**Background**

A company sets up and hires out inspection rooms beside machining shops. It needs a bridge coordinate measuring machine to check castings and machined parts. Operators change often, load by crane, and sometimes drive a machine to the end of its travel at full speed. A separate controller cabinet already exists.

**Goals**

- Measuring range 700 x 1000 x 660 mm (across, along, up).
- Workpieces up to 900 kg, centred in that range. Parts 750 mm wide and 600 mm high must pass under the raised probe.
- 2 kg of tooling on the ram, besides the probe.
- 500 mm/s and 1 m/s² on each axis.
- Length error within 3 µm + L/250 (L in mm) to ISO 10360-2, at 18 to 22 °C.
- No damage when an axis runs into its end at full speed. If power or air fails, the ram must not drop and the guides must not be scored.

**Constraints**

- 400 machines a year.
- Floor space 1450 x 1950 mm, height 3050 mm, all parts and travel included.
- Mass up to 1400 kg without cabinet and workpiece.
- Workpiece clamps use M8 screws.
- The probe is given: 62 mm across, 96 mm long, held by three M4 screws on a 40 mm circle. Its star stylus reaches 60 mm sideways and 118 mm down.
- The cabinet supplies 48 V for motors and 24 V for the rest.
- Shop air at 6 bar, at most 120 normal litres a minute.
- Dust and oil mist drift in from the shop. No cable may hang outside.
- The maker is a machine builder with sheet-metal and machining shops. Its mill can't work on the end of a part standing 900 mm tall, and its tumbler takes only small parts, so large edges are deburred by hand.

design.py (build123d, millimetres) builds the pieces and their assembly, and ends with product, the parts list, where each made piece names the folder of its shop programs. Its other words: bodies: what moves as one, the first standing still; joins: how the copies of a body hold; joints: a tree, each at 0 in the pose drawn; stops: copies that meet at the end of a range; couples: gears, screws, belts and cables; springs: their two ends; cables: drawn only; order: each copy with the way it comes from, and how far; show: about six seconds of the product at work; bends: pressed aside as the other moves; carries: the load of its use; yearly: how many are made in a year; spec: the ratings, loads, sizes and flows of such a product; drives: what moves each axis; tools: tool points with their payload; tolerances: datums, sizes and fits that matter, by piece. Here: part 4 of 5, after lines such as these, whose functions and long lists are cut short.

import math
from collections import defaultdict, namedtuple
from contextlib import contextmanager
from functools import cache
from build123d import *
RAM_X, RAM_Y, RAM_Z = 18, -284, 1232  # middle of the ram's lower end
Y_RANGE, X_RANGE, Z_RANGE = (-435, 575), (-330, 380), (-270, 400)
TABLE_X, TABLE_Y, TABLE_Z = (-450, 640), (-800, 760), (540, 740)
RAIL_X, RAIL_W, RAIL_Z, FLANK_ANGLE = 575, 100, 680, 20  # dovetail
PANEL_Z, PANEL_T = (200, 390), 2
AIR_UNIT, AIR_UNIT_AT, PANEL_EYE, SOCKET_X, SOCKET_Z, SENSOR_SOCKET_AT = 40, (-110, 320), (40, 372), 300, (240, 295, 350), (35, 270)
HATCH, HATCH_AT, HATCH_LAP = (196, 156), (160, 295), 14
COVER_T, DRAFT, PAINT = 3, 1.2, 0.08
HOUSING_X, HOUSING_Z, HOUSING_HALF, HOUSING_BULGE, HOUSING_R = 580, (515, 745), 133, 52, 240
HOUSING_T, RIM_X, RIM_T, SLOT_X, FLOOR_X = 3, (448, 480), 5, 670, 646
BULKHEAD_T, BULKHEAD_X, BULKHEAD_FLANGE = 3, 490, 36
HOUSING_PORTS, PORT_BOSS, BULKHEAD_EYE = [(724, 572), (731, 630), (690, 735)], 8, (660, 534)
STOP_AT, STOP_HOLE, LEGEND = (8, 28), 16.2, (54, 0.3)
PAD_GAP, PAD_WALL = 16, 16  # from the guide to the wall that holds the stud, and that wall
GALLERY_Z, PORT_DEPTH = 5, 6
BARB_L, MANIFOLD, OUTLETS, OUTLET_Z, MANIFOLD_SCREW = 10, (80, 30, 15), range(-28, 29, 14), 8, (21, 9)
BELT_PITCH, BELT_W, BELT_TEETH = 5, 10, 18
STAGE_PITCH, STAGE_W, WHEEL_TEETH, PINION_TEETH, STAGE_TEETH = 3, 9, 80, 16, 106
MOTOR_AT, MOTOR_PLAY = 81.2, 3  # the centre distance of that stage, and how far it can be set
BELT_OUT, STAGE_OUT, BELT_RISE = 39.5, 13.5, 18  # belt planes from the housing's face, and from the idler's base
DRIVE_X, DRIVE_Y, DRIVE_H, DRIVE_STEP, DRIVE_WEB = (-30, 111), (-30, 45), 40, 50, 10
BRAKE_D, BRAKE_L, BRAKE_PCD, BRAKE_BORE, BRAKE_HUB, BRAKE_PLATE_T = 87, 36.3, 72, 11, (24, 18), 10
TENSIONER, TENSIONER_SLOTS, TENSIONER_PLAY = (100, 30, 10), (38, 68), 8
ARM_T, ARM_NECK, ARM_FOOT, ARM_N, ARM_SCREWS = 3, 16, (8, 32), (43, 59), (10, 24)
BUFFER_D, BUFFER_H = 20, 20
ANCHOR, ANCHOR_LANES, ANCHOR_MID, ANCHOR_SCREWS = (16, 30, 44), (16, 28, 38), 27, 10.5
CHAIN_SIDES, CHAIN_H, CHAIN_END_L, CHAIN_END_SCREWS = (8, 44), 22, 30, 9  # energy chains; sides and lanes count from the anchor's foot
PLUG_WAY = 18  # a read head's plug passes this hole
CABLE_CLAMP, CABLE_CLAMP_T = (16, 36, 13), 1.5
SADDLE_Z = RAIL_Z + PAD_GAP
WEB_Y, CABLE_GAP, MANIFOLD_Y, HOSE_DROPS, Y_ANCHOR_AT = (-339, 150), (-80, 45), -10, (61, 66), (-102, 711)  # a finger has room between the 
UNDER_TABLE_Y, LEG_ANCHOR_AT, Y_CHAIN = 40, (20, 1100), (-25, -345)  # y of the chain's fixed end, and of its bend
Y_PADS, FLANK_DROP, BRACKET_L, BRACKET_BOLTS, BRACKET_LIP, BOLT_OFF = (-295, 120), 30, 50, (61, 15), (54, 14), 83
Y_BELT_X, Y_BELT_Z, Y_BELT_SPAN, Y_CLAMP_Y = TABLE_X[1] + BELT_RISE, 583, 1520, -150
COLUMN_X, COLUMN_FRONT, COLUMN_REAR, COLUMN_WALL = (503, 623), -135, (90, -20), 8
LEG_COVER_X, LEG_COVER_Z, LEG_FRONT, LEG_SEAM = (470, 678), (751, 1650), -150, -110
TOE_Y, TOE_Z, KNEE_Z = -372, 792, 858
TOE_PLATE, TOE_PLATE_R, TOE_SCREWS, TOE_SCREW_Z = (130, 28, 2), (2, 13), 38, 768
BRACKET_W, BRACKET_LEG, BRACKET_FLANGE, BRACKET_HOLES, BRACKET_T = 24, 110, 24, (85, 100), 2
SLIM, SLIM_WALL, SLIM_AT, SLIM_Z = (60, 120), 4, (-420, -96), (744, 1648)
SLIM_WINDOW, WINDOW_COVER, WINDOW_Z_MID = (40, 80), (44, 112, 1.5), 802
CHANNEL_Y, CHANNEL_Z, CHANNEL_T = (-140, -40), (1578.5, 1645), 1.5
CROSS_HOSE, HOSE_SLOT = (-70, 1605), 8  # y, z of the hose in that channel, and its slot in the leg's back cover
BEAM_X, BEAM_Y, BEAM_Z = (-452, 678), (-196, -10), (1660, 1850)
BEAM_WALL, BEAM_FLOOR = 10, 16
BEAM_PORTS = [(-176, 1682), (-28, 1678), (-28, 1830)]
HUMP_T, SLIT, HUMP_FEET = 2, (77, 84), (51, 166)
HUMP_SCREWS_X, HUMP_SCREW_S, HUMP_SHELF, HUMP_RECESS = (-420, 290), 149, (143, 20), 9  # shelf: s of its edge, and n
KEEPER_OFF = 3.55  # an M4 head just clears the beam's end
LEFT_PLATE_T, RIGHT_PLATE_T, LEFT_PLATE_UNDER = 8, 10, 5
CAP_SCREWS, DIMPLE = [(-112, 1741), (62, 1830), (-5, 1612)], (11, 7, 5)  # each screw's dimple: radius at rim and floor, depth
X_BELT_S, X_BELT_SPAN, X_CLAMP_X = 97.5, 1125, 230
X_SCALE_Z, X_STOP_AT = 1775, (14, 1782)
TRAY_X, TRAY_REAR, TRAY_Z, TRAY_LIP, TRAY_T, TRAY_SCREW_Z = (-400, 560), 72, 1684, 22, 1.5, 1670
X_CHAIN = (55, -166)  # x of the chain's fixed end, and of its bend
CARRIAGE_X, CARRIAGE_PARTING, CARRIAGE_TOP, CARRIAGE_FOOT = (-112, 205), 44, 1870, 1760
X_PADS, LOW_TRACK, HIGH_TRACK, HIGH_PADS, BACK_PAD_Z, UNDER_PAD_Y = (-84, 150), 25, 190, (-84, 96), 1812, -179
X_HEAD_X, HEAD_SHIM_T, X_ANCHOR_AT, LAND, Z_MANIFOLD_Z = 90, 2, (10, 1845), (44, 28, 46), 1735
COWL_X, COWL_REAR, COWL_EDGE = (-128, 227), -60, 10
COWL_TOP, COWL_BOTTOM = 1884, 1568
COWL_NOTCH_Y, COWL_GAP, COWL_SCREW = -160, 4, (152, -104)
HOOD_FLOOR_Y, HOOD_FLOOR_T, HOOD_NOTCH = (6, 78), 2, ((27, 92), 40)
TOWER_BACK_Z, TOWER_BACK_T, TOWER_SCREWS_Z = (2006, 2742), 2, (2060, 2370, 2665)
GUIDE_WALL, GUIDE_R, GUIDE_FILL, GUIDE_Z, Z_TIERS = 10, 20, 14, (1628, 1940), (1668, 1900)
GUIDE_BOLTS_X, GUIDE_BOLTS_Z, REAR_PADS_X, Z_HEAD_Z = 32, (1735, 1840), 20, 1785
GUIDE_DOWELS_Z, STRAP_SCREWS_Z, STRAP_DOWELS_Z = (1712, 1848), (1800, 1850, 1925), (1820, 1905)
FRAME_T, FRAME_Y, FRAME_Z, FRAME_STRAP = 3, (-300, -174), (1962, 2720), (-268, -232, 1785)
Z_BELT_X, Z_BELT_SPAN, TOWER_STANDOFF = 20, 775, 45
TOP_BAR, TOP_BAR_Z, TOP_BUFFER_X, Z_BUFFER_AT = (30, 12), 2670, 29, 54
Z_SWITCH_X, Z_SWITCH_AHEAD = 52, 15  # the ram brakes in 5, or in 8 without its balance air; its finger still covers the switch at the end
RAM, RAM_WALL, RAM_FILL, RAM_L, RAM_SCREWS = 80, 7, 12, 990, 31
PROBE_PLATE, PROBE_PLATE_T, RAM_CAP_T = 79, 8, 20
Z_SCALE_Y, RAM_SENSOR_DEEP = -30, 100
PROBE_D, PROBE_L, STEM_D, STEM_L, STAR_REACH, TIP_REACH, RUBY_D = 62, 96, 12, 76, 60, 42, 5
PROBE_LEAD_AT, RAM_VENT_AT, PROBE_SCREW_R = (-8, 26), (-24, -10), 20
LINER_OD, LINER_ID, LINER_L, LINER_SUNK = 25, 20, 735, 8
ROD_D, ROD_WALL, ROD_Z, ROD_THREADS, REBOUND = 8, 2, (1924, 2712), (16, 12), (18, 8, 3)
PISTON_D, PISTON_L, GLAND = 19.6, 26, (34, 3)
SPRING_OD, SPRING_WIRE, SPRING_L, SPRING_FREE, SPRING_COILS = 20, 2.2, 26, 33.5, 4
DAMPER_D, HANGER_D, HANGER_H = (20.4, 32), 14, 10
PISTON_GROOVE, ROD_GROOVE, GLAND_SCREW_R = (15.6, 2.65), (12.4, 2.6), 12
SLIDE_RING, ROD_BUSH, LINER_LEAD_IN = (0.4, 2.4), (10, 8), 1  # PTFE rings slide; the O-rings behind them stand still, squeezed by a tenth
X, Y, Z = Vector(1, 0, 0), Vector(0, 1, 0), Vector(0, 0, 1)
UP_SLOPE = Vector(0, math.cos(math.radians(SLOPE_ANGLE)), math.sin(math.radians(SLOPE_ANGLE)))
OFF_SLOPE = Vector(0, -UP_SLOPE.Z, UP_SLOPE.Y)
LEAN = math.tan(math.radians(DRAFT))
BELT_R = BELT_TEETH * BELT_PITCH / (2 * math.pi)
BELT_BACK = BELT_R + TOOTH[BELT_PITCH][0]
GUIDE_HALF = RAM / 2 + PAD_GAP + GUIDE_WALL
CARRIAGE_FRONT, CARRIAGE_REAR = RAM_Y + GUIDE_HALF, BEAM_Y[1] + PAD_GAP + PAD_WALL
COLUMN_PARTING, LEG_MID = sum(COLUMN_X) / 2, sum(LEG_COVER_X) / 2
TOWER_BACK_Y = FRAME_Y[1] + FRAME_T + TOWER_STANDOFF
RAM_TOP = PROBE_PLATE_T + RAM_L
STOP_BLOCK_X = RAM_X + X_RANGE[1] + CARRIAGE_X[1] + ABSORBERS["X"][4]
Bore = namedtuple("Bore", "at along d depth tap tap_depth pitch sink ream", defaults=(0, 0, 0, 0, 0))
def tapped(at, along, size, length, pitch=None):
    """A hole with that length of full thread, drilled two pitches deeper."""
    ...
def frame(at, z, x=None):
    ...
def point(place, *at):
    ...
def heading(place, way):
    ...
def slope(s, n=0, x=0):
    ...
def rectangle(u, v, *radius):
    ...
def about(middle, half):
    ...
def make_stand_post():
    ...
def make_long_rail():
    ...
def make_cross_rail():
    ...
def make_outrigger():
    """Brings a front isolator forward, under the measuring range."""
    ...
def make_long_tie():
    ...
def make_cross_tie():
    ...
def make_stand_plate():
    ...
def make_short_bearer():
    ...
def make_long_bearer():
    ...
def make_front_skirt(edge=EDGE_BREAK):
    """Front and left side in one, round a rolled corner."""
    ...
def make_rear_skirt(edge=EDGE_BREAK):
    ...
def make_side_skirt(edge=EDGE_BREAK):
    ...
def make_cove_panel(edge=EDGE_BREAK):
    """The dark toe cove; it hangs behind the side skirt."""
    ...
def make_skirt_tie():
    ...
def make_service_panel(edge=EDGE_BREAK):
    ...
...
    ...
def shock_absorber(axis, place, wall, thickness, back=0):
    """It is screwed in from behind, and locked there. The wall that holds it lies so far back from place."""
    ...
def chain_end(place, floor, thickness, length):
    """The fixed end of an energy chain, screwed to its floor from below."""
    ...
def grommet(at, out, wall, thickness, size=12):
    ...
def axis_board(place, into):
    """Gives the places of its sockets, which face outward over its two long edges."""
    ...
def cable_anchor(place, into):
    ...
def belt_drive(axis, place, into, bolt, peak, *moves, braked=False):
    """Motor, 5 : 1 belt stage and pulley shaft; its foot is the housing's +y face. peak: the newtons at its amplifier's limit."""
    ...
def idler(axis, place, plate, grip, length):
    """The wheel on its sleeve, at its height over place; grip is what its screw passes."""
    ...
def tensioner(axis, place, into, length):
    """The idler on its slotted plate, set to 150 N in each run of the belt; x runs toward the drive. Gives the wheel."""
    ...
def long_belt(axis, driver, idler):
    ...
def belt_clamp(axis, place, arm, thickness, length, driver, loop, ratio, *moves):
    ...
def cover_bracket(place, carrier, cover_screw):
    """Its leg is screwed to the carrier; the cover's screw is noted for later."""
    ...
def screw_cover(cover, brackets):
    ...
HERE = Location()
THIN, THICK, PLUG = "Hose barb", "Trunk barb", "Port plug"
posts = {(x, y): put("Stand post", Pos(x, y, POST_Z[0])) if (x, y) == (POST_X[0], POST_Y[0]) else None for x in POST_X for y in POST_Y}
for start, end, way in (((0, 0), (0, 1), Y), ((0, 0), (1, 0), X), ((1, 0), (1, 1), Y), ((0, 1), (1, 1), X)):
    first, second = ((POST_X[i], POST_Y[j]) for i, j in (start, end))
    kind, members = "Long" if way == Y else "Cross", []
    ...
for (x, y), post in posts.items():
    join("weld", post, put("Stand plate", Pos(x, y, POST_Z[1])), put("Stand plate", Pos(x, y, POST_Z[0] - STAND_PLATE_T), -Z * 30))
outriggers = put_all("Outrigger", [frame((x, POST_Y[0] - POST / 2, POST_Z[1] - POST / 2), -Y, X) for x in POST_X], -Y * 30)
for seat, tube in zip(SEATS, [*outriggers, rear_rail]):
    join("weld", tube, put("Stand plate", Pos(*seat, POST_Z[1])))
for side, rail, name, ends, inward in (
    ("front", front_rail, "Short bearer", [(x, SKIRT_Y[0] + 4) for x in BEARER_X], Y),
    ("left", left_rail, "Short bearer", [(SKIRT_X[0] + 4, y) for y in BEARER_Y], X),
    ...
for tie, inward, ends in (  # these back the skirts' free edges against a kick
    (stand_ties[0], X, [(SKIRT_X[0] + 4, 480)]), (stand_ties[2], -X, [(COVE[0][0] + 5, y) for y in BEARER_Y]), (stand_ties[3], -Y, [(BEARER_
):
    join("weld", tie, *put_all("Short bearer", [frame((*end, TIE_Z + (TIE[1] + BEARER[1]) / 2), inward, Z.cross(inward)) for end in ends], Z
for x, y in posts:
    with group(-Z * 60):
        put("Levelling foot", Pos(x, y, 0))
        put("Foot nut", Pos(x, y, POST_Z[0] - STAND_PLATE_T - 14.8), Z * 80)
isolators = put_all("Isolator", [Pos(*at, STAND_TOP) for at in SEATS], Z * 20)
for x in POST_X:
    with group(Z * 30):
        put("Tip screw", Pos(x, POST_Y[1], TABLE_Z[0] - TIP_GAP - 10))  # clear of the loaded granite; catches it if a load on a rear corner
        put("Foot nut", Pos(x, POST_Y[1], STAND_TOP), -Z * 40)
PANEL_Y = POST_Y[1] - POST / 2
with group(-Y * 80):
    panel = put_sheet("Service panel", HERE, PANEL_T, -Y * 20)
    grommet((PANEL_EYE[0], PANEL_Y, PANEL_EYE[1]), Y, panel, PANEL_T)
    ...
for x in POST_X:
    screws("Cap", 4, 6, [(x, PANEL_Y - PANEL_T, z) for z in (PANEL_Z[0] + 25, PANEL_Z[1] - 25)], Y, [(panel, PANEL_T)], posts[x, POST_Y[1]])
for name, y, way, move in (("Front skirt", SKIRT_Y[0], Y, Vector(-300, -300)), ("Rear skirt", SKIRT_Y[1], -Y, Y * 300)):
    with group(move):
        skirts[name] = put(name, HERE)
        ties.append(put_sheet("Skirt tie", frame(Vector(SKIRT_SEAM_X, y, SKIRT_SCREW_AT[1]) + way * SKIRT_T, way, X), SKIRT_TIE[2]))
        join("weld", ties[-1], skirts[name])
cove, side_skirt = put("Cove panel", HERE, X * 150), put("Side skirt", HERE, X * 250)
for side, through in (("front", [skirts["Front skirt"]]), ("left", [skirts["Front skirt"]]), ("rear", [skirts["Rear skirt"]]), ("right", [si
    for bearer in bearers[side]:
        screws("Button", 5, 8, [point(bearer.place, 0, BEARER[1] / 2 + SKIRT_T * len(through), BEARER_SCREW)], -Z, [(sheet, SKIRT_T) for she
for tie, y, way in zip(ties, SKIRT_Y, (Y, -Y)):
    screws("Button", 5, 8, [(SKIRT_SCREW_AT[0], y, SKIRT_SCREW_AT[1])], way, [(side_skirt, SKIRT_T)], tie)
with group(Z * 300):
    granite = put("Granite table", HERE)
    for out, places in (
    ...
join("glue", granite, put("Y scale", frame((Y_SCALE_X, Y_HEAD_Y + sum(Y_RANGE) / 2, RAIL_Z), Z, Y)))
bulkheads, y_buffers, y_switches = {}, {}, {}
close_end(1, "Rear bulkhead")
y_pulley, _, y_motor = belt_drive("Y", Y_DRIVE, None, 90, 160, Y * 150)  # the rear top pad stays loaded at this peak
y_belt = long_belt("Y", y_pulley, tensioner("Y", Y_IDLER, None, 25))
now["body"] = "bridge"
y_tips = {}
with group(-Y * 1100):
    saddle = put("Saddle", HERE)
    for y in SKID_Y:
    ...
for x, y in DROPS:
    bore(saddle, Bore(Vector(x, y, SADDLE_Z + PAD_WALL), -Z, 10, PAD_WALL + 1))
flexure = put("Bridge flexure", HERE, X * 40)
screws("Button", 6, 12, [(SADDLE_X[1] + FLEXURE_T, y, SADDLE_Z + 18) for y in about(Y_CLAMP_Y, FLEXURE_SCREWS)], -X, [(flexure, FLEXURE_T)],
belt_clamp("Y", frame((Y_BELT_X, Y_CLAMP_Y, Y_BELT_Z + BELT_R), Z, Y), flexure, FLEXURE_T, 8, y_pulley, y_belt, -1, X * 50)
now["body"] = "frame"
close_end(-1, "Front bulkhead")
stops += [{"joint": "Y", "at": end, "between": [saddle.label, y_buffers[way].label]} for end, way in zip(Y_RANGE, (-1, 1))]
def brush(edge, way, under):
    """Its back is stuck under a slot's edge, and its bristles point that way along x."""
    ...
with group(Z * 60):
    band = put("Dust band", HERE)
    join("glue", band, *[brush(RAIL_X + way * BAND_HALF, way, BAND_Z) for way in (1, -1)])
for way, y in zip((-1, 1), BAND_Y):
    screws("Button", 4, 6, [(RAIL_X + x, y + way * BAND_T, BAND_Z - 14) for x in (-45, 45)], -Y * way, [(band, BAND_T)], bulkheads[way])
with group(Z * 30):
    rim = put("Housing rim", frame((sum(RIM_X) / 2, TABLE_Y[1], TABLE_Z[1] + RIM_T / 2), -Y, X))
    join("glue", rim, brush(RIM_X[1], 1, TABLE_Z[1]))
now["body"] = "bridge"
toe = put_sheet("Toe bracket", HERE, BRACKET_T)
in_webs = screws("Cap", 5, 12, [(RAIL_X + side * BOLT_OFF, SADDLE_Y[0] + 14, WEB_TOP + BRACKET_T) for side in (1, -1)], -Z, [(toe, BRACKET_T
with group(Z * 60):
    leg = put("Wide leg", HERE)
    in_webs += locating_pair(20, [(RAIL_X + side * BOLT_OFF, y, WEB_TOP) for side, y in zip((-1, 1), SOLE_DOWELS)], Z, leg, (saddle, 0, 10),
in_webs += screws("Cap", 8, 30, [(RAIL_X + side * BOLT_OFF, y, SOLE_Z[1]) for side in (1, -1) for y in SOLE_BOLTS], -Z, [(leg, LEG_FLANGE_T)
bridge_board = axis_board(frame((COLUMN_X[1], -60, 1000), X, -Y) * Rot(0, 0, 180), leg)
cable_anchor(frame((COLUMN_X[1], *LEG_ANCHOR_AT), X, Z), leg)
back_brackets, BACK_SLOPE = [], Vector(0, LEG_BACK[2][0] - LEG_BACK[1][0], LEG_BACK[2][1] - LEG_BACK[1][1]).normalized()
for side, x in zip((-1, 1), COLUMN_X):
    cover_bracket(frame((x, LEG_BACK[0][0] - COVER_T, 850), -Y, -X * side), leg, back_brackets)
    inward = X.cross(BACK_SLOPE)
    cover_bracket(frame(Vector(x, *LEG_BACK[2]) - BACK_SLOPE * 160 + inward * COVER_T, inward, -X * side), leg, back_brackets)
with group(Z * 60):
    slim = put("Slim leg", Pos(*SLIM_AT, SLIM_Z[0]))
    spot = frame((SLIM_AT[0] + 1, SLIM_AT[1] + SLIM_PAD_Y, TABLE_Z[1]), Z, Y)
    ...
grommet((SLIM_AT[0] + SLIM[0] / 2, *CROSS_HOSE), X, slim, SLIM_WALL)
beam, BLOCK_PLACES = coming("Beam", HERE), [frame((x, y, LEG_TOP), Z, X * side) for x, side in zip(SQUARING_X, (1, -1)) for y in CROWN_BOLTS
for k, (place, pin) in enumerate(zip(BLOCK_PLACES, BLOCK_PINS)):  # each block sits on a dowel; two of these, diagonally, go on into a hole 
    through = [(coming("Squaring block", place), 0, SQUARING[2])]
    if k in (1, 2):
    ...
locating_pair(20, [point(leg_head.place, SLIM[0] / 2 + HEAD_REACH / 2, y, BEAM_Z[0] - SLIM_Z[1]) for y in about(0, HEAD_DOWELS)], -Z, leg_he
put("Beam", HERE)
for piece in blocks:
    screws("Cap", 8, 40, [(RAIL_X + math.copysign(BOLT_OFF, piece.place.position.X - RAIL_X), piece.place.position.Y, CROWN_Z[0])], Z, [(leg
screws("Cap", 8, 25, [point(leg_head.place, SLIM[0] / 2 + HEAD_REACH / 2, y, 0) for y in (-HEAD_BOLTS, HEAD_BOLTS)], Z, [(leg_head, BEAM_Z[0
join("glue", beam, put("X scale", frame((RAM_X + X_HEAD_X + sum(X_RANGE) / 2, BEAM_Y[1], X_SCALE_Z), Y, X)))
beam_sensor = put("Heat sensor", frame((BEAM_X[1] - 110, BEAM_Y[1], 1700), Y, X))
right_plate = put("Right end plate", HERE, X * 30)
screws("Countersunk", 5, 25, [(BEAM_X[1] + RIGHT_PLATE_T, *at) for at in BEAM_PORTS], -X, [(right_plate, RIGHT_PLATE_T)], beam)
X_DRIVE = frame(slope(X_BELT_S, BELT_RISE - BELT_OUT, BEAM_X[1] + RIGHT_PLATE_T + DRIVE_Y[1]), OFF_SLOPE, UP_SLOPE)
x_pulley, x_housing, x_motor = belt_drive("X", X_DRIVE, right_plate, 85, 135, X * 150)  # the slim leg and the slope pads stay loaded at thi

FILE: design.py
x_belt = long_belt("X", x_pulley, tensioner("X", frame(slope(X_BELT_S, 0, X_DRIVE.position.X - X_BELT_SPAN), OFF_SLOPE, X), beam, 20))
with group(Y * 60):
    stop_bracket = put_sheet("Stop bracket", HERE, STOP_BRACKET_T)
    right_buffer = shock_absorber("X", frame((STOP_BLOCK_X, *X_STOP_AT), -X), stop_bracket, STOP_BRACKET_T)
    right_switch = slow_switch((STOP_BLOCK_X, X_STOP_AT[0], CARRIAGE_FOOT), -X, -Z, stop_bracket)  # 82 before the absorber; the carriage brakes in 35
screws("Cap", 6, 12, [(STOP_BLOCK_X + 27, BEAM_Y[1] + STOP_BRACKET_T, z) for z in (1750, 1804)], -Y, [(stop_bracket, STOP_BRACKET_T)], beam)

# The carriage, with the ram guide
now["body"] = "carriage"
x_tips, z_tips, cowl_brackets = {}, {}, []
with group(-X * 800):
    carriage = put("Carriage", CARRIAGE)
    for track, out, at, xs in (
        ("low", OFF_SLOPE, slope(LOW_TRACK), X_PADS), ("high", OFF_SLOPE, slope(HIGH_TRACK), HIGH_PADS),
        ("back", Y, Vector(0, BEAM_Y[1], BACK_PAD_Z), X_PADS), ("under", -Z, Vector(0, UNDER_PAD_Y, BEAM_Z[0]), [X_PADS[0], sum(X_PADS) / 2, X_PADS[1]]),
    ):
        x_tips[track] = [air_pad("Large pad" if track == "back" else "Small pad", frame(at + X * (RAM_X + x), out, X), carriage, (k > 0, 1), -out * 10, (Y if track != "back" else -Y) * 40, X * 360, disc="C" if track == "under" else None) for k, x in enumerate(xs)]
    x_head = read_head(frame((RAM_X + X_HEAD_X, CARRIAGE_IN[1], X_SCALE_Z), Y, -X), carriage, PAD_WALL, -Y * 30, X * 150, shimmed=True)
    HEAD_EYE = (RAM_X + X_HEAD_X - 36, -3)
    bore(carriage, Bore(Vector(*HEAD_EYE, CARRIAGE_TOP), -Z, PLUG_WAY, 14))
    cable_anchor(frame((RAM_X + X_ANCHOR_AT[0], CARRIAGE_REAR, X_ANCHOR_AT[1]), Y, X), carriage)
locating_pair(20, [(RAM_X, CARRIAGE_FRONT, z) for z in GUIDE_DOWELS_Z], Y, carriage, (coming("Ram guide", GUIDE), 0, GUIDE_WALL), proud=8)
with group(-Y * 100):  # the rear studs are set on the bench, since the carriage hides them; the sprung ones are set last
    guide = put("Ram guide", GUIDE)
    for face, out, off in (("right", X, 0), ("front", -Y, 0), ("left", -X, 0), ("rear left", Y, -REAR_PADS_X), ("rear right", Y, REAR_PADS_X)):
        z_tips[face] = [air_pad("Small pad", GUIDE * frame(out * RAM / 2 + Vector(off, 0, z), out, Z), guide, (1, way < 0), -out * 10, Z * way * 100, disc="B" if face in ("front", "left") else None, wall=GUIDE_WALL) for z, way in zip(Z_TIERS, (-1, 1))]
    z_head = read_head(GUIDE * frame((GUIDE_HALF - GUIDE_WALL, Z_SCALE_Y, Z_HEAD_Z), X, Z), guide, GUIDE_WALL, Vector(-40, 25), Z * 200)
    guide_up, guide_down, guide_ends = manifold(GUIDE * frame((GUIDE_HALF, 0, Z_MANIFOLD_Z), X, Y), guide, [THIN, THIN, THIN, THIN, THICK], [THIN] * 5, [PLUG, THIN])
    for side in (1, -1):
        at = Vector(RAM_X + side * GUIDE_HALF, RAM_Y + 33, 0)
        bracket = cover_bracket(frame(at + Z * (COWL_BOTTOM + COVER_T + (COWL_REAR - at.Y) * LEAN), Z + Y * LEAN, -X * side), guide, cowl_brackets)
        for z in BRACKET_HOLES:
            thread(guide, point(bracket.place, 0, 0, z), -X * side, 4, GUIDE_WALL + 1)
    low_buffer = screwed_in("Buffer", GUIDE * Pos(Z_BUFFER_AT, Z_BUFFER_AT, GUIDE_Z[1]), guide, 6, 12)
seats = [point(GUIDE, side * GUIDE_BOLTS_X, GUIDE_HALF - GUIDE_WALL, z) for side in (1, -1) for z in GUIDE_BOLTS_Z]
screws("Cap", 8, 25, seats, Y, [(guide, GUIDE_WALL)], carriage)
for seat in seats:
    bore(guide, Bore(Vector(seat.X, RAM_Y - GUIDE_HALF, seat.Z), Y, 15, GUIDE_WALL + 1))  # for the key
arm = put("Belt arm", frame(slope(X_BELT_S - BELT_BACK, 0, RAM_X + CARRIAGE_X[1]), UP_SLOPE, OFF_SLOPE), -UP_SLOPE * 3, X * 30, OFF_SLOPE * 80)
screws("Cap", 5, 20, [point(arm.place, sum(ARM_N) / 2, ARM_FOOT[0], s) for s in ARM_SCREWS], -X, [(arm, ARM_FOOT[0])], carriage)
belt_clamp("X", frame(slope(X_BELT_S - BELT_R, BELT_RISE, RAM_X + X_CLAMP_X), -UP_SLOPE, X), arm, ARM_T, 10, x_pulley, x_belt, 1, X * 20, OFF_SLOPE * 50)
Z_DRIVE = frame((RAM_X + Z_BELT_X, RAM_Y + Z_BELT_Y + BELT_OUT, Z_DRIVE_Z), -Y, -X)
z_pulley, _, z_motor = belt_drive("Z", Z_DRIVE, carriage, 90, 249, Z * 150, braked=True)

# The beam's left end, the tray and the channel
now["body"] = "bridge"
with group(-X * 140):
    left_plate = put("Left end plate", HERE)
    left_buffer = shock_absorber("X", frame((BEAM_X[0], *X_STOP_AT), X), left_plate, LEFT_PLATE_T)
    left_switch = slow_switch((BEAM_X[0], X_STOP_AT[0], CARRIAGE_FOOT), X, -Z, left_plate)
screws("Cap", 5, 20, [(BEAM_X[0] - LEFT_PLATE_T, *at) for at in BEAM_PORTS], X, [(left_plate, LEFT_PLATE_T)], beam)
screws("Cap", 5, 20, [(BEAM_X[0] - LEFT_PLATE_T, SLIM_AT[1] + y, SLIM_Z[1] + 7) for y in (-20, 20)], X, [(left_plate, LEFT_PLATE_T)], leg_head)
standoffs(4, HUMP_SHELF[1], [slope(HUMP_SCREW_S, 0, x) for x in HUMP_SCREWS_X], OFF_SLOPE, beam)
for x in HUMP_SCREWS_X:
    thread(beam, slope(HUMP_SCREW_S, 0, x), -OFF_SLOPE, 4, BEAM_WALL + 1)
put("Lower belt cover", HERE, -X * 1200)
screws("Cap", 4, 8, HUMP_SEATS, -OFF_SLOPE, [(put("Upper belt cover", HERE, -X * 1200), HUMP_T)])
screws("Cap", 4, 8, [slope(s, -LEFT_PLATE_UNDER, BEAM_X[0] - KEEPER_OFF) for s in HUMP_FEET], -OFF_SLOPE, [], left_plate)  # their heads shut the grooves
stops += [{"joint": "X", "at": end, "between": [carriage.label, buffer.label]} for end, buffer in zip(X_RANGE, (left_buffer, right_buffer))]
with group(Y * 100):
    tray = put("Cable tray", HERE)
    chain_end(Pos(X_CHAIN[0], CARRIAGE_REAR, TRAY_Z), tray, TRAY_T, 6)
screws("Button", 4, 8, [(x, BEAM_Y[1] + TRAY_T, TRAY_SCREW_Z) for x in range(TRAY_X[0] + 20, TRAY_X[1], 230)], -Y, [(tray, TRAY_T)], beam)
tips = standoffs(4, 80, [(x, sum(CHANNEL_Y) / 2 - 10, BEAM_Z[0]) for x in (-280, 360)], -Z, beam)
screws("Button", 4, 8, [tip - Z * CHANNEL_T for tip in tips], Z, [(put("Cross channel", HERE, -Z * 120), CHANNEL_T)])

# Ram, counterbalance and tower
now["body"] = "ram"
CAP_AT = RAM_END * Pos(0, 0, RAM_TOP)
with group(Z * 750):
    ram_cap = put("Ram cap", CAP_AT)  # 2.9 bar between it and the piston balances the ram, and 3.7 bar ram and payload
    join("press", put("Rod bush", CAP_AT * Pos(0, 0, LINER_SUNK), -Z * 30), ram_cap)
    join("glue", ram_cap, put("Liner", CAP_AT * Pos(0, 0, LINER_SUNK - LINER_L), -Z * 30))
    screwed_in("Cable gland", CAP_AT * Pos(*PROBE_LEAD_AT, RAM_CAP_T), ram_cap, 12, 10, 1.5)
    with group(-Z * 1220):
        piston = put("Piston", GUIDE * Pos(0, 0, ROD_Z[0] + ROD_THREADS[0] - PISTON_L), body="carriage")
        put("Piston seal", piston.place * Pos(0, 0, PISTON_L / 2), body="carriage")
        put("Piston slide ring", piston.place * Pos(0, 0, (PISTON_L - SLIDE_RING[1]) / 2), body="carriage")
        rod = put("Piston rod", GUIDE * Pos(0, 0, ROD_Z[0]), body="carriage")
    put("Rod slide ring", CAP_AT * Pos(0, 0, RAM_CAP_T - (ROD_GROOVE[1] + SLIDE_RING[1]) / 2), Z * 500)
    put("Rod seal", CAP_AT * Pos(0, 0, RAM_CAP_T - ROD_GROOVE[1] / 2), Z * 500)
    gland = put("Gland", CAP_AT * Pos(0, 0, RAM_CAP_T), Z * 500)
    screws("Cap", 3, 8, [point(gland.place * Rot(0, 0, turn), 0, GLAND_SCREW_R, GLAND[1]) for turn in (0, 120, 240)], -Z, [(gland, GLAND[1])], ram_cap)
    with group(-Z * 760):
        ram = put("Ram", RAM_END * Pos(0, 0, PROBE_PLATE_T))
        ram_sensor = put("Heat sensor", CAP_AT * frame((RAM / 2 - RAM_WALL, 0, -RAM_SENSOR_DEEP), -X, Z), -X * 5, Z * 150)
        join("glue", ram, ram_sensor)
    screws("Countersunk", 5, 30, spots(CAP_AT, RAM_CORNERS, RAM_CAP_T), -Z, [(ram_cap, RAM_CAP_T)], ram)
    join("glue", ram, put("Z scale", GUIDE * frame((RAM / 2, Z_SCALE_Y, Z_HEAD_Z - sum(Z_RANGE) / 2), X, Z)))
bore(ram_cap, tapped(point(CAP_AT, *PROBE_LEAD_AT, RAM_CAP_T), -Z, 12, 10, 1.5)._replace(depth=RAM_CAP_T + 1))
bore(ram_cap, Bore(point(CAP_AT, *RAM_VENT_AT, RAM_CAP_T), -Z, 10, RAM_CAP_T + 1))  # vents the room under the piston, and passes the sensor's lead
with group(-Z * 60):
    probe, probe_plate = put("Probe", RAM_END), put("Probe plate", RAM_END)
    screws("Cap", 4, 16, [point(RAM_END * Rot(0, 0, turn), 0, -PROBE_SCREW_R, PROBE_PLATE_T) for turn in (0, 120, 240)], -Z, [(probe_plate, PROBE_PLATE_T)], probe)
bore(probe_plate, Bore(point(RAM_END, 0, 0, PROBE_PLATE_T), -Z, 12, PROBE_PLATE_T + 1))
screws("Countersunk", 5, 20, spots(RAM_END, RAM_CORNERS), Z, [(probe_plate, PROBE_PLATE_T)], ram, 100)
bore(probe, tapped(point(RAM_END, 0, 0, -PROBE_L), Z, 3, 5))
stylus = put("Star stylus", RAM_END * Pos(0, 0, -PROBE_L), -Z * 20)

now["body"] = "carriage"
FRAME_BACK, CAP_MIDDLE, PROBE_EYE = FRAME_Y[1] + FRAME_T, RAM_Z + RAM_TOP + RAM_CAP_T / 2, (RAM_X - 50, 2360)
with group(Z * 1000):
    lattice = put_sheet("Tower frame", CARRIAGE, FRAME_T)
    place = frame((RAM_X + Z_BELT_X, FRAME_Y[1], Z_IDLER_Z), -Y, -Z)  # this tensioner lies behind the frame, out of the belt clamp's way
    behind = place * Pos(0, 0, -IDLER_SPACER[2])
    plate = put("Tensioner", behind, Y * 40)
    screws("Button", 8, 25, spots(place, [(x, 0) for x in TENSIONER_SLOTS]), Y, [(lattice, FRAME_T)])
    for washer in put_all("Washer", [behind * frame((x, 0, 0), -Z) for x in TENSIONER_SLOTS], Y * 20):
        put("Tensioner nut", washer.place * Pos(0, 0, WASHER[2]))
    put("Idler spacer", place * Pos(0, 0, -FRAME_T), -Y * 30)
    z_idler = idler("Z", place, plate, IDLER_L + IDLER_SPACER[2], 40)
    z_switches = [limit_switch(frame((RAM_X + Z_SWITCH_X, FRAME_Y[1], CAP_MIDDLE + end + way * (RAM_CAP_T / 2 - Z_SWITCH_AHEAD)), -Y), lattice, FRAME_T) for end, way in zip(Z_RANGE, (-1, 1))]
    carriage_board = axis_board(frame((RAM_X, FRAME_BACK, 2160), Y, -X), lattice)
    grommet((PROBE_EYE[0], FRAME_BACK, PROBE_EYE[1]), Y, lattice, FRAME_T, 20)
    regulator = put("Balance regulator", Pos(RAM_X - 20, FRAME_BACK, 2420), Y * 60)
    screws("Cap", 4, 8, [point(regulator.place, 0, -FRAME_T, z) for z in (-12, 12)], Y, [(lattice, FRAME_T)], regulator)
    balance_ends = [push_in("Balance fitting", regulator, way) for way in (X, -X)]
STRAP_Y = sum(FRAME_STRAP[:2]) / 2 - 2
for side in (1, -1):
    dowels(12, [(RAM_X + side * GUIDE_HALF, STRAP_Y, z) for z in STRAP_DOWELS_Z], -X * side, guide, (lattice, 0, FRAME_T), proud=FRAME_T)
    screws("Cap", 6, 12, [(RAM_X + side * (GUIDE_HALF + FRAME_T), STRAP_Y, z) for z in STRAP_SCREWS_Z], -X * side, [(lattice, FRAME_T)], guide)
COLLAR_AT = GUIDE * Pos(0, 0, TOP_BAR_Z - REBOUND[2])
join("clamp", rod, put("Rod collar", COLLAR_AT, Z * 100))  # keeps the spring seated when the air is off
put("Rebound washer", COLLAR_AT, Z * 100)
with group(Z * 100):
    bar = put("Top bar", GUIDE * Pos(0, 0, TOP_BAR_Z))
    top_buffer = screwed_in("Buffer", GUIDE * frame((TOP_BUFFER_X, 0, TOP_BAR_Z), -Z), bar, 6, TOP_BAR[1] + 2)
bore(bar, Bore(point(bar.place, 0, 0, TOP_BAR[1]), -Z, ROD_D + 4, TOP_BAR[1] + 1))
for side in (1, -1):
    screws("Cap", 5, 16, [point(bar.place, side * (GUIDE_HALF + FRAME_T), y, TOP_BAR[1] / 2) for y in (-7, 7)], -X * side, [(lattice, FRAME_T)], bar)
stops += [{"joint": "Z", "at": end, "between": [ram_cap.label, buffer.label]} for end, buffer in zip(Z_RANGE, (low_buffer, top_buffer))]
SPRING_SEAT = GUIDE * Pos(0, 0, TOP_BAR_Z + TOP_BAR[1])
spring = put("Hanger spring", SPRING_SEAT)
for k in range(2):
    put("Damping ring", SPRING_SEAT * Pos(0, 0, k * SPRING_L / 2))
join("glue", rod, put("Spring cap", GUIDE * Pos(0, 0, HANGER_Z)))  # thread sealant
elbow = put("Rod elbow", GUIDE * Pos(0, 0, HANGER_Z + HANGER_H + 4))
z_belt = long_belt("Z", z_pulley, z_idler)
now["body"] = "ram"
belt_clamp("Z", frame((RAM_X + Z_BELT_X - BELT_R, RAM_Y + Z_BELT_Y, CAP_MIDDLE), -X, -Z), ram_cap, 14, 20, z_pulley, z_belt, -1, -Y * 22, Z * 520)

# The covers
now["body"] = "carriage"
tips = standoffs(4, 10, [(RAM_X + COWL_SCREW[0], COWL_SCREW[1], CARRIAGE_TOP)], Z, carriage)
cowl_cover = put("Carriage cowl", CARRIAGE, -Y * 400)
screw_cover(cowl_cover, cowl_brackets)
screws("Button", 4, 8, [tip + Z * (COVER_T + 2 * PAINT) for tip in tips], -Z, [(cowl_cover, COVER_T + 2 * PAINT)])
tips = standoffs(4, TOWER_STANDOFF, [(RAM_X + x, FRAME_BACK, z) for x in (-45, 45) for z in (TOWER_SCREWS_Z[0], TOWER_SCREWS_Z[-1] + 40)], Y, lattice)
tower_back = put_sheet("Tower back", CARRIAGE, TOWER_BACK_T, Y * 60)
screws("Button", 4, 8, [tip + Y * TOWER_BACK_T for tip in tips], -Y, [(tower_back, TOWER_BACK_T)])
tower_cover, y = put("Tower cover", CARRIAGE, Z * 200, -Y * 350), TOWER_BACK_Y - 11
for side in (1, -1):
    screws("Button", 4, 8, [(RAM_X + side * (tower_inside(y) + COVER_T), y, z) for z in TOWER_SCREWS_Z], (-side, LEAN, 0), [(tower_cover, COVER_T + 0.2)], tower_back)
screws("Cap", 4, 8, [(RAM_X + x, HOOD_FLOOR_Y[0] + 8, CARRIAGE_TOP + HOOD_FLOOR_T) for x in (-50, 90)], -Z, [(put("Hood floor", CARRIAGE * Pos(0, 0, CARRIAGE_TOP)), HOOD_FLOOR_T)], carriage)
tips = standoffs(4, 100, [(RAM_X + x, -2, CARRIAGE_TOP) for x in (-30, 70)], Z, carriage)
screws("Button", 4, 8, [tip + Z * COVER_T for tip in tips], -Z, [(put("Motor hood", CARRIAGE, Z * 160), COVER_T)])

now["body"] = "bridge"
with group(-Y * 300):
    front_cover = put("Leg front cover", HERE)
    front_brackets = [put("Cover bracket", frame((x, LEG_FRONT + COVER_T, 1560), Y, -X * side)) for side, x in zip((-1, 1), COLUMN_X)]
    join("glue", front_cover, *front_brackets)
for bracket in front_brackets:
    screws("Cap", 4, 8, [point(bracket.place, -BRACKET_T, 0, z) for z in BRACKET_HOLES], heading(bracket.place, X), [(bracket, BRACKET_T)], leg)
plate = put("Toe plate", frame((LEG_MID, TOE_Y, TOE_SCREW_Z), -Y, X))
screws("Button", 4, 10, spots(plate.place, [(-TOE_SCREWS, 0), (TOE_SCREWS, 0)], TOE_PLATE[2]), Y, [(plate, TOE_PLATE[2]), (front_cover, COVER_T)], toe)
screws("Button", 4, 8, [TOE_CORNER + TOE_SLOPE * 62 + X.cross(TOE_SLOPE) * COVER_T], TOE_SLOPE.cross(X), [(front_cover, COVER_T)], toe)
back_cover = put("Leg back cover", HERE, Y * 350)
screw_cover(back_cover, back_brackets)
cover = put("Window cover", frame((SLIM_AT[0], SLIM_AT[1] + SLIM[1] / 2, WINDOW_Z_MID), Y, X))
screws("Button", 4, 6, spots(cover.place, [(0, y) for y in about(0, WINDOW_COVER[1] / 2 - 6)], WINDOW_COVER[2]), -Y, [(cover, WINDOW_COVER[2])], slim)
tips = standoffs(4, 20, [(BEAM_X[0] - LEFT_PLATE_T, *at) for at in CAP_SCREWS], -X, left_plate)
screws("Button", 4, 8, [tip - X * (COVER_T + PAINT) for tip in tips], X, [(put("Left beam cap", HERE, -X * 80), COVER_T)])
tips = standoffs(4, 30, [(point(X_DRIVE, 0, DRIVE_Y[0], 0).X, *CAP_SCREWS[0])], X, x_housing) + standoffs(4, 105, [(BEAM_X[1] + RIGHT_PLATE_T, *at) for at in CAP_SCREWS[1:]], X, right_plate)
screws("Button", 4, 8, [tip + X * COVER_T for tip in tips], -X, [(put("Right beam cap", HERE, X * 200), COVER_T)])

now["body"] = "frame"
with group(X * 150):
    side = put("Housing side", HERE)
    join("glue", side, brush(SLOT_X, -1, HOUSING_Z[1] - HOUSING_T))
    chain_end(frame((SADDLE_X[1], Y_CHAIN[0], HOUSING_Z[0] + HOUSING_T), Z, -Y), side, HOUSING_T, 8)
for way, name in ((-1, "Housing nose"), (1, "Housing tail")):
    screws("Cap", 5, 16, [(x, TABLE_Y[way > 0] + way * BULKHEAD_T, z) for x, z in HOUSING_PORTS], -Y * way, [(bulkheads[way], BULKHEAD_T)], side)
    if way > 0:
        end = put(name, HERE, Y * 150)
    else:
        with group(-Y * 150):
            end, out = put(name, HERE), heading(STOP_BUTTON, Z)
            bore(end, Bore(STOP_BUTTON.position, -out, math.floor(STOP_HOLE), COVER_T + 1, ream=STOP_HOLE))
            button = put("Stop legend", STOP_BUTTON * Pos(0, 0, PAINT)).place * Pos(0, 0, LEGEND[1])
            step([copy("Stop body", button).label, copy("Stop head", button, "stop button").label], out * 60)
            put("Stop nut", STOP_BUTTON * Pos(0, 0, 2 - COVER_T), -out * 20)
            put("Stop contacts", button, -out * 20)
    floor = Location(floor_of(way))
    screws("Button", 4, 8, spots(floor, [(x, way * 24) for x in (515, 605)], -PAINT), heading(floor, Z), [(end, COVER_T + PAINT)], bulkheads[way])
with group(Y * 160):  # the base board goes in last, with its leads plugged in outside
    hatch = put_sheet("Board hatch", frame((HATCH_AT[0], PANEL_Y + PANEL_T, HATCH_AT[1]), -Y, X), PANEL_T)
    base_board = axis_board(hatch.place * Pos(0, 0, PANEL_T), hatch)
screws("Button", 4, 8, spots(hatch.place, rectangle(*[about(0, (size - HATCH_LAP) / 2) for size in HATCH])), -Y, [(hatch, PANEL_T)], panel)

joints[:0] = [
    {"name": "Y", "type": "slide", "on": "frame", "moves": "bridge", "at": [RAIL_X, sum(Y_PADS) / 2, RAIL_Z], "axis": [0, 1, 0], "range": list(Y_RANGE)},
    {"name": "X", "type": "slide", "on": "bridge", "moves": "carriage", "at": [RAM_X, sum(BEAM_Y) / 2, sum(BEAM_Z) / 2], "axis": [1, 0, 0], "range": list(X_RANGE)},
    {"name": "Z", "type": "slide", "on": "carriage", "moves": "ram", "at": [RAM_X, RAM_Y, sum(Z_TIERS) / 2], "axis": [0, 0, 1], "range": list(Z_RANGE)},
    {"name": "stop button", "type": "slide", "on": "frame", "moves": "stop button", "at": numbers(button.position), "axis": numbers(-out), "range": [0, 4]},
]

# ---------------------------------------------------------------- cables and hoses


def lead(d, finish, *stretches):
    """stretches: (body, corner, ...). A place is a socket, left straight for three diameters; None keeps a coordinate; a fourth number is the bend's radius."""
    through = []
    for body, *corners in stretches:
        points, radii = [], {}
        for k, corner in enumerate(corners):
            if isinstance(corner, Location):
                points += [corner.position, point(corner, 0, 0, 3 * d + 1)][:: -1 if k else 1]
            else:
                radii[len(points)] = [*corner, 3 * d][3]
                points.append(Vector(*(old if new is None else new for old, new in zip(points[-1] if points else corner, corner))))
        ways = [(b - a).normalized() for a, b in zip(points, points[1:])]
        marks = [(points[0], ways[0])]
        for k, (here, before, after) in enumerate(zip(points[1:], ways, ways[1:]), 1):
            reach = radii.get(k, 3 * d) * math.tan(math.radians(before.get_angle(after)) / 2)
            marks += [(here - before * reach, before), (here + after * reach, after)] if reach > 0.2 else []
        marks.append((points[-1], ways[-1]))
        through += [[body, numbers(at), numbers(way)] for k, (at, way) in enumerate(marks) if k in (0, len(marks) - 1) or min((at - marks[k - 1][0]).length, (at - points[-1]).length) > 2]
    cables.append({"d": d, "finish": finish, "through": through})


def wire(d, *stretches):
    lead(d, "black rubber", *stretches)


def hose(d, *stretches):
    lead(d, "#3a6fb0 plastic", *stretches)


def x_(x):
    return x, None, None


def y_(y):
    return None, y, None


def z_(z):
    return None, None, z


def in_line(socket, z=None):
    """A place straight over or under a socket."""
    return socket.position.X, socket.position.Y, z


def through_eye(way, x, z):
    """Through a bulkhead's grommet, so far from its middle."""
    return y_(TABLE_Y[way > 0] - way * 60), (BULKHEAD_EYE[0] + x, TABLE_Y[way > 0] - way * 20, BULKHEAD_EYE[1] + z)


FLOOR_Z, CLAMPED_Z = HOUSING_Z[0] + HOUSING_T + 6, TABLE_Z[0] - CABLE_CLAMP[2] / 2
RISER_X, END_RUN = RAIL_X + BOLT_OFF, RAM_X + CARRIAGE_X[1] + 10
Y_RUNS, X_RUNS = (HOUSING_Z[0] + HOUSING_T + CHAIN_H / 2, Y_ANCHOR_AT[1]), (TRAY_Z + CHAIN_H / 2, X_ANCHOR_AT[1])  # z of each chain's lower and upper run

def y_loop(off):
    """The Y chain's way, so far from the saddle's side: from its fixed end round the bend, and where it reaches the bridge's anchor."""
    x, (low, high), (fixed, bend) = SADDLE_X[1] + off, Y_RUNS, Y_CHAIN
    r = (high - low) / 2
    return ((x, fixed - CHAIN_END_L / 2, low), (x, bend - r, low, r), (x, bend - r, high, r), (x, bend, high)), (x, Y_ANCHOR_AT[0] - ANCHOR[0] / 2, high)


def x_loop(off):
    y, (low, high), (fixed, bend) = CARRIAGE_REAR + off, X_RUNS, X_CHAIN
    r = (high - low) / 2
    return ((fixed - CHAIN_END_L / 2, y, low), (bend - r, y, low, r), (bend - r, y, high, r), (bend, y, high)), (RAM_X + X_ANCHOR_AT[0] - ANCHOR[0] / 2, y, high)


def to_y_chain(lane):
    """Through the clamp under the table, and into that lane."""
    off = ANCHOR_LANES[lane]
    return y_(UNDER_TABLE_Y + off - ANCHOR_MID), x_(440), (520, None, CLAMPED_Z), (SADDLE_X[1] + off, None, Y_RUNS[0]), *y_loop(off)[0]


for off in (CHAIN_SIDES[0] + CHAIN_H / 2, CHAIN_SIDES[1] - CHAIN_H / 2):
    for fixed, moving, (loop, anchor), way in (("frame", "bridge", y_loop(off), Y), ("bridge", "carriage", x_loop(off), X)):
        lead(CHAIN_H, "black plastic", (fixed, *loop), (moving, Vector(anchor) - way * 10, anchor))

# Trunks and main air; each trunk ends in a signal plug and a power plug
LEG_LANES = [(COLUMN_X[1] + lane, LEG_ANCHOR_AT[0]) for lane in ANCHOR_LANES]
SPLITS = {"frame": Vector(230, 440, 180), "bridge": Vector(RISER_X, -58, 790), "carriage": Vector(in_line(carriage_board["trunk"], 2020))}
wire(10, ("frame", trunks[0], y_(440), z_(180), SPLITS["frame"]))
wire(10, ("frame", trunks[1], y_(420), x_(235), z_(CLAMPED_Z), *to_y_chain(0)), ("bridge", y_loop(ANCHOR_LANES[0])[1], y_(-58), (RISER_X, None, 742), SPLITS["bridge"]))
in_tray, on_carriage = x_loop(ANCHOR_LANES[1])
wire(10, ("frame", trunks[2], y_(420), z_(CLAMPED_Z), *to_y_chain(1)),
     ("bridge", y_loop(ANCHOR_LANES[1])[1], y_(-44), (RISER_X, None, 738), z_(790), (*LEG_LANES[1], 900), z_(1450), (645, 3, 1580), z_(1670), (590, *in_tray[0][1:]), *in_tray),
     ("carriage", on_carriage, x_(70), z_(1920), y_(-30), (60, -75, 1985), in_line(carriage_board["trunk"]), SPLITS["carriage"]))
for d, name in ((8, "trunk"), (6, "power")):
    wire(d, ("frame", SPLITS["frame"], x_(base_board[name].position.X), in_line(base_board[name]), base_board[name]))
    wire(d, ("bridge", SPLITS["bridge"], z_(820), in_line(bridge_board[name], 890), bridge_board[name]))
    wire(d, ("carriage", SPLITS["carriage"], z_(2035), in_line(carriage_board[name], 2075), carriage_board[name]))
hose(6, ("frame", air_outlet, x_(PANEL_EYE[0]), z_(PANEL_EYE[1]), y_(tank_inlet.position.Y), x_(90), z_(tank_inlet.position.Z), tank_inlet))
hose(6, ("frame", tank_outlet, y_(400), x_(PANEL_EYE[0]), z_(CLAMPED_Z - 14), *to_y_chain(2)), ("bridge", y_loop(ANCHOR_LANES[2])[1], y_(-10), (672, None, 720), foot_right[2]))
in_tray, on_carriage = x_loop(ANCHOR_LANES[2])
hose(6, ("bridge", foot_right[1], x_(RISER_X), z_(780), (*LEG_LANES[2], 890), z_(1420), (634, 10, 1580), z_(1668), (580, *in_tray[0][1:]), *in_tray), ("carriage", on_carriage, x_(100), z_(1893), y_(-256), z_(1805), guide_up[4]))

# Air to the pads
for side, row in ((1, foot_right), (-1, foot_left)):
    for y, outlet in zip(Y_PADS, (row[0], row[-1])):
        tip = y_tips[side, y]
        hose(4, ("bridge", outlet, x_(RAIL_X + side * HOSE_DROPS[0]), z_(tip.position.Z), tip))
for y, way, outlet in zip(Y_PADS, (-1, 1), foot_ends):
    hose(4, ("bridge", outlet, y_(MANIFOLD_Y + way * HOSE_DROPS[1]), z_(RAIL_Z + GALLERY_Z), y_tips["top", y]))
hose(4, ("bridge", foot_right[3], x_(RISER_X), z_(775), (640, 115, 900), (485, None, 1000), (None, 40, 1300), (None, CROSS_HOSE[0], 1540), z_(CROSS_HOSE[1]), x_(slim_tip.position.X), z_(900), (None, -44, 820), slim_tip))
for row in (*x_tips.values(), *z_tips.values()):
    for (_, out), (into, _) in zip(row, row[1:]):
        hose(4, ("carriage", out.position, into.position))
hose(4, ("carriage", x_tips["under"][-1][1], x_(END_RUN), y_(-236), (135, None, 1700), (None, -221, 1735), guide_ends[1]))
hose(4, ("carriage", x_tips["low"][-1][1], x_(END_RUN), slope(LOW_TRACK, 62, END_RUN), (130, -284, 1773), guide_up[2]))
hose(4, ("carriage", x_tips["high"][-1][1], x_(END_RUN), slope(HIGH_TRACK, 44, END_RUN), slope(150, 68, END_RUN), slope(70, 68, END_RUN), (130, -270, 1773), guide_up[3]))
hose(4, ("carriage", x_tips["back"][-1][1], x_(END_RUN), (None, -1, 1870), y_(-115), slope(150, 74, END_RUN), slope(70, 74, END_RUN), (150, -298, 1780), guide_up[1]))
for outlet, face, z, corners in (
    (2, "right", 1612, []), (0, "front", 1604, [(85, -329, None)]), (1, "left", 1596, [(85, -336, None), x_(-27)]),
    (3, "rear left", 1596, [(102, -228, None), x_(30)]), (4, "rear right", 1604, [(98, -232, None)]),
):
    tip = z_tips[face][0][0]
    hose(4, ("carriage", guide_down[outlet], (106, None, 1684), z_(z), *corners, (tip.position.X, tip.position.Y, None), tip))

# Counterbalance
ROD_INLET = elbow.place * frame((0, BARB_L + 2, 6), Y)
hose(4, ("carriage", guide_up[0], z_(1990), (108, -151, 2300), z_(2420), balance_ends[0]))
hose(4, ("carriage", balance_ends[1], x_(-58), z_(2734), (RAM_X, -205, None), ROD_INLET))

# From the base board
for d, name, y, lane, off in ((6, "motor", 460, 668, (3.5, 0)), (4, "encoder", 470, 660, (-3, -2.5))):
    gland = y_motor[name]
    wire(d, ("frame", base_board[name], z_(212), y_(y), z_(FLOOR_Z), x_(lane), *through_eye(1, *off), y_(gland.position.Y + 6 - d), x_(gland.position.X), gland))
wire(4, ("frame", base_board["limit 2"], y_(450), z_(FLOOR_Z), x_(695), y_(y_switches[1].position.Y), (712, None, 560), y_switches[1]))
STOP_SPLIT = button * frame((0, 0, STOP_TAB_Z - 10), X)
for name, y, lane, corners in (
    ("limit 1", -125, 664, [y_(y_switches[-1].position.Y), x_(695), (712, None, 560), y_switches[-1]]),
    ("contacts", -140, 654, [*through_eye(-1, 0, 0), y_(-820), z_(STOP_SPLIT.position.Z), STOP_SPLIT]),
):
    wire(4, ("frame", base_board[name], y_(440), z_(508), y_(y), x_(540), (600, None, FLOOR_Z), x_(lane), *corners))
for x, y in STOP_TABS:
    wire(1.2, ("frame", STOP_SPLIT.position, button * frame((x, y, STOP_TAB_Z), -Z)))
unit_top = {name: service_unit.place * Pos(x, AIR_UNIT / 2, AIR_UNITS["Service unit"][name][1]) for name, x in modules("Service unit").items()}
wire(4, ("frame", unit_top["pressure switch"], z_(396), y_(490), x_(base_board["pressure"].position.X), base_board["pressure"]))
wire(4, ("frame", unit_top["valve"], z_(396), y_(480), x_(245), z_(225), x_(base_board["coil"].position.X), in_line(base_board["coil"]), base_board["coil"]))
wire(3, ("frame", table_sensor.place * frame((12, 0, 4), X), y_(490), (base_board["heat 1"].position.X, None, 420), base_board["heat 1"]))
wire(3, ("frame", sensor_socket.place * frame((0, 0, -9), -Z), x_(60), z_(380), in_line(base_board["heat 2"]), base_board["heat 2"]))

# From the bridge board
HEAD_DROP = (632, -73)
bore(saddle, Bore(Vector(*HEAD_DROP, SADDLE_Z + PAD_WALL), -Z, PLUG_WAY, PAD_WALL + 1))
wire(4, ("bridge", y_head, (*HEAD_DROP, None), z_(722), x_(RISER_X), z_(790), (664, -110, 900), z_(1056), bridge_board["head 1"]))
for d, name, x, low, y in ((6, "motor", 664, -8, 4), (4, "encoder", 656, -2, 10)):
    wire(d, ("bridge", bridge_board[name], (x, low, None), z_(1450), (None, y, 1580), z_(1690 - 3 * d), x_(700), x_motor[name]))
wire(4, ("bridge", bridge_board["limit 1"], z_(1400), (656, -3, 1580), z_(TRAY_Z + 3), x_(-310), in_line(left_switch), left_switch))
wire(4, ("bridge", bridge_board["limit 2"], z_(1400), (634, -3, 1580), z_(TRAY_Z + 7), (590, 4, None), in_line(right_switch), right_switch))
wire(3, ("bridge", bridge_board["heat 1"], z_(1400), (628, -5, 1580), (None, None, 1700), beam_sensor.place * frame((12, 0, 4), X)))

# From the carriage board
wire(6, ("carriage", z_motor["motor"], z_(1975), in_line(carriage_board["motor"]), carriage_board["motor"]))
wire(4, ("carriage", z_motor["encoder"], z_(1966), in_line(carriage_board["encoder"]), carriage_board["encoder"]))
wire(4, ("carriage", Z_DRIVE * frame((0, 33, BRAKE_Z - BRAKE_L), -Z), (30, -45, 1984), (-42, -156, None), z_(2075), carriage_board["coil"]))
wire(4, ("carriage", x_head, x_(HEAD_EYE[0]), z_(1895), (92, -50, 1975), y_(-140), z_(2230), in_line(carriage_board["head 1"]), carriage_board["head 1"]))
wire(4, ("carriage", z_head, z_(GUIDE_Z[1] + 9), x_(97), (108, -160, 2100), (100, -156, 2242), in_line(carriage_board["head 2"]), carriage_board["head 2"]))
wire(4, ("carriage", z_switches[0], (76, -134, 1985), z_(2150), (31, None, 2216), carriage_board["limit 1"]))
wire(4, ("carriage", z_switches[1], (None, -143, 2560), z_(2330), in_line(carriage_board["limit 2"], 2260), carriage_board["limit 2"]))

# The ram's two leads hang in a loop beside it, with straights of 396 for the whole travel
LEAD, Z_LOOP_R, Z_LOOP_Z = point(CAP_AT, *PROBE_LEAD_AT, RAM_CAP_T), 29, 2125
for d, name, x, rise, in_ram in (  # the sensor's lead stays low, under the top bar
    (4, "contacts", PROBE_EYE[0] + 2, CABLE_GLAND_H + 14, (RAM_END, z_(1300), (LEAD.X, LEAD.Y, 1400))),
    (3, "heat 1", PROBE_EYE[0] - 3, BUFFER_H / 2, (ram_sensor.place * frame((12, 0, 4), X), point(CAP_AT, 18, -22, -62), point(CAP_AT, -12, -22, -48), point(CAP_AT, *RAM_VENT_AT, -25))),
):
    bottom = [(x, y, Z_LOOP_Z - Z_LOOP_R, Z_LOOP_R) for y in (LEAD.Y, LEAD.Y + 2 * Z_LOOP_R)]
    wire(d, ("ram", *in_ram, z_(LEAD.Z + rise), (x, LEAD.Y, None), z_(LEAD.Z - 10)),
         ("carriage", (x, LEAD.Y, Z_LOOP_Z), *bottom, z_(PROBE_EYE[1]), y_(-140), z_(2300), in_line(carriage_board[name], 2250), carriage_board[name]))


def placed(name, shape):
    return [place * shape for place in where[name]]


if __name__ == "__main__":
    assembly = Compound(children=[
        *placed("Stand post", make_stand_post()),  # Stand post
        *placed("Long rail", make_long_rail()),  # Long rail
        *placed("Long tie", make_long_tie()),  # Long tie
        *placed("Cross rail", make_cross_rail()),  # Cross rail
        *placed("Cross tie", make_cross_tie()),  # Cross tie
        *placed("Stand plate", make_stand_plate()),  # Stand plate
        *placed("Outrigger", make_outrigger()),  # Outrigger
        *placed("Short bearer", make_short_bearer()),  # Short bearer
        *placed("Long bearer", make_long_bearer()),  # Long bearer
        *placed("Levelling foot", make_levelling_foot()),  # Levelling foot
        *placed("Foot nut", make_nut(16, 24, 14.8)),  # Foot nut
        *placed("Isolator", make_isolator()),  # Isolator
        *placed("Tip screw", make_tip_screw()),  # Tip screw
        *placed("Service panel", make_service_panel()),  # Service panel
        *placed("Grommet 12x2", make_grommet(12, 2)),  # Grommet 12x2
        *placed("Service unit", make_air_unit("Service unit")),  # Service unit
        *placed("Cap screw M4x8", make_screw("Cap", 4, 8)),  # Cap screw M4x8
        *placed("Air inlet", make_air_inlet()),  # Air inlet
        *placed("Air outlet", make_push_in("Air outlet")),  # Air outlet
        *placed("Air reservoir", make_air_reservoir()),  # Air reservoir
        *placed("Cap screw M6x10", make_screw("Cap", 6, 10)),  # Cap screw M6x10
        *placed("Check valve", make_push_in("Check valve")),  # Check valve
        *placed("Trunk socket", make_trunk_socket()),  # Trunk socket
        *placed("Clinch nut M3", make_clinch_nut(3)),  # Clinch nut M3
        *placed("Cap screw M3x8", make_screw("Cap", 3, 8)),  # Cap screw M3x8
        *placed("Sensor socket", make_sensor_socket()),  # Sensor socket
        *placed("Switch nut", make_nut(8, 13, 4)),  # Switch nut
        *placed("Cap screw M4x6", make_screw("Cap", 4, 6)),  # Cap screw M4x6
        *placed("Front skirt", make_front_skirt()),  # Front skirt
        *placed("Skirt tie", make_skirt_tie()),  # Skirt tie
        *placed("Rear skirt", make_rear_skirt()),  # Rear skirt
        *placed("Cove panel", make_cove_panel()),  # Cove panel
        *placed("Side skirt", make_side_skirt()),  # Side skirt
        *placed("Button screw M5x8", make_screw("Button", 5, 8)),  # Button screw M5x8
        *placed("Clinch nut M5", make_clinch_nut(5)),  # Clinch nut M5
        *placed("Granite table", make_granite_table()),  # Granite table
        *placed("Table insert", make_table_insert()),  # Table insert
        *placed("Heat sensor", make_heat_sensor()),  # Heat sensor
        *placed("Rating plate", make_rating_plate()),  # Rating plate
        *placed("Cable clamp", make_cable_clamp()),  # Cable clamp
        *placed("Plate rivet", make_plate_rivet()),  # Plate rivet
        *placed("Y scale", make_scale(SCALES["Y"])),  # Y scale
        *placed("Rear bulkhead", make_rear_bulkhead()),  # Rear bulkhead
        *placed("Grommet 20x3", make_grommet(20, 3)),  # Grommet 20x3
        *placed("Stop bar", make_stop_bar()),  # Stop bar
        *placed("Y shock absorber", make_shock_absorber("Y")),  # Y shock absorber
        *placed("Y absorber nut", make_nut(14, 21, 7)),  # Y absorber nut
        *placed("Switch arm", make_switch_arm()),  # Switch arm
        *placed("Limit switch", make_limit_switch()),  # Limit switch
        *placed("Clinch nut M4", make_clinch_nut(4)),  # Clinch nut M4
        *placed("Cap screw M4x10", make_screw("Cap", 4, 10)),  # Cap screw M4x10
        *placed("Cap screw M8x20", make_screw("Cap", 8, 20)),  # Cap screw M8x20
        *placed("Drive housing", make_drive_housing()),  # Drive housing
        *placed("Drive shaft", make_drive_shaft()),  # Drive shaft
        *placed("Bearing inner", make_bearing_inner()),  # Bearing inner
        *placed("Bearing outer", make_bearing_outer()),  # Bearing outer
        *placed("Bearing spacer", make_bearing_spacer()),  # Bearing spacer
        *placed("Wave washer", make_wave_washer()),  # Wave washer
        *placed("Bearing cap", make_bearing_cap()),  # Bearing cap
        *placed("Cap screw M5x12", make_screw("Cap", 5, 12)),  # Cap screw M5x12
        *placed("Servo motor", make_servo_motor()),  # Servo motor
        *placed("Motor shaft", make_motor_shaft()),  # Motor shaft
        *placed("Cap screw M4x16", make_screw("Cap", 4, 16)),  # Cap screw M4x16
        *placed("Pinion", make_pulley("Pinion")),  # Pinion
        *placed("Set screw M3x5", make_screw("Set", 3, 5)),  # Set screw M3x5
        *placed("Parallel key", make_parallel_key()),  # Parallel key
        *placed("Stage wheel", make_pulley("Stage wheel")),  # Stage wheel
        *placed("Set screw M4x5", make_screw("Set", 4, 5)),  # Set screw M4x5
        *placed("Stage belt", make_belt(STAGE_PITCH, STAGE_W, WHEEL_TEETH, PINION_TEETH, MOTOR_AT)),  # Stage belt
        *placed("Belt pulley", make_pulley("Belt pulley")),  # Belt pulley
        *placed("Cap screw M8x90", make_screw("Cap", 8, 90)),  # Cap screw M8x90
        *placed("Tensioner", make_tensioner()),  # Tensioner
        *placed("Idler sleeve", make_idler_sleeve()),  # Idler sleeve
        *placed("Idler wheel", make_pulley("Idler wheel")),  # Idler wheel
        *placed("Button screw M8x25", make_screw("Button", 8, 25)),  # Button screw M8x25
        *placed("Washer", make_washer()),  # Washer
        *placed("Cap screw M8x25", make_screw("Cap", 8, 25)),  # Cap screw M8x25
        *placed("Y belt", make_belt(BELT_PITCH, BELT_W, BELT_TEETH, BELT_TEETH, Y_BELT_SPAN)),  # Y belt
        *placed("Saddle", make_saddle()),  # Saddle
        *placed("Band skid", make_band_skid()),  # Band skid
        *placed("Cap screw M5x30", make_screw("Cap", 5, 30)),  # Cap screw M5x30
        *placed("Top pad", make_top_pad()),  # Top pad
        *placed("Orifice", make_orifice()),  # Orifice
        *placed("Ball seat", make_ball_seat()),  # Ball seat
        *placed("Port plug", make_port_plug()),  # Port plug
        *placed("Hose barb", make_barb(4, 1.8)),  # Hose barb
        *placed("Cap screw M3x25", make_screw("Cap", 3, 25)),  # Cap screw M3x25
        *placed("Pad stud", make_pad_stud()),  # Pad stud
        *placed("Stud nut", make_nut(10, 16, 5)),  # Stud nut
        *placed("Flank bracket", make_flank_bracket()),  # Flank bracket
        *placed("Large pad", make_large_pad()),  # Large pad
        *placed("Disc spring A", make_disc_spring("A")),  # Disc spring A

        *placed("Cap screw M6x30", make_screw("Cap", 6, 30)),  # Cap screw M6x30
        *placed("Read head", make_read_head()),  # Read head
        *placed("Cap screw M3x20", make_screw("Cap", 3, 20)),  # Cap screw M3x20
        *placed("Manifold", make_manifold()),  # Manifold
        *placed("Trunk barb", make_barb(6, 2.5)),  # Trunk barb
        *placed("Cap screw M4x22", make_screw("Cap", 4, 22)),  # Cap screw M4x22
        *placed("Cable anchor", make_cable_anchor()),  # Cable anchor
        *placed("Cap screw M4x50", make_screw("Cap", 4, 50)),  # Cap screw M4x50
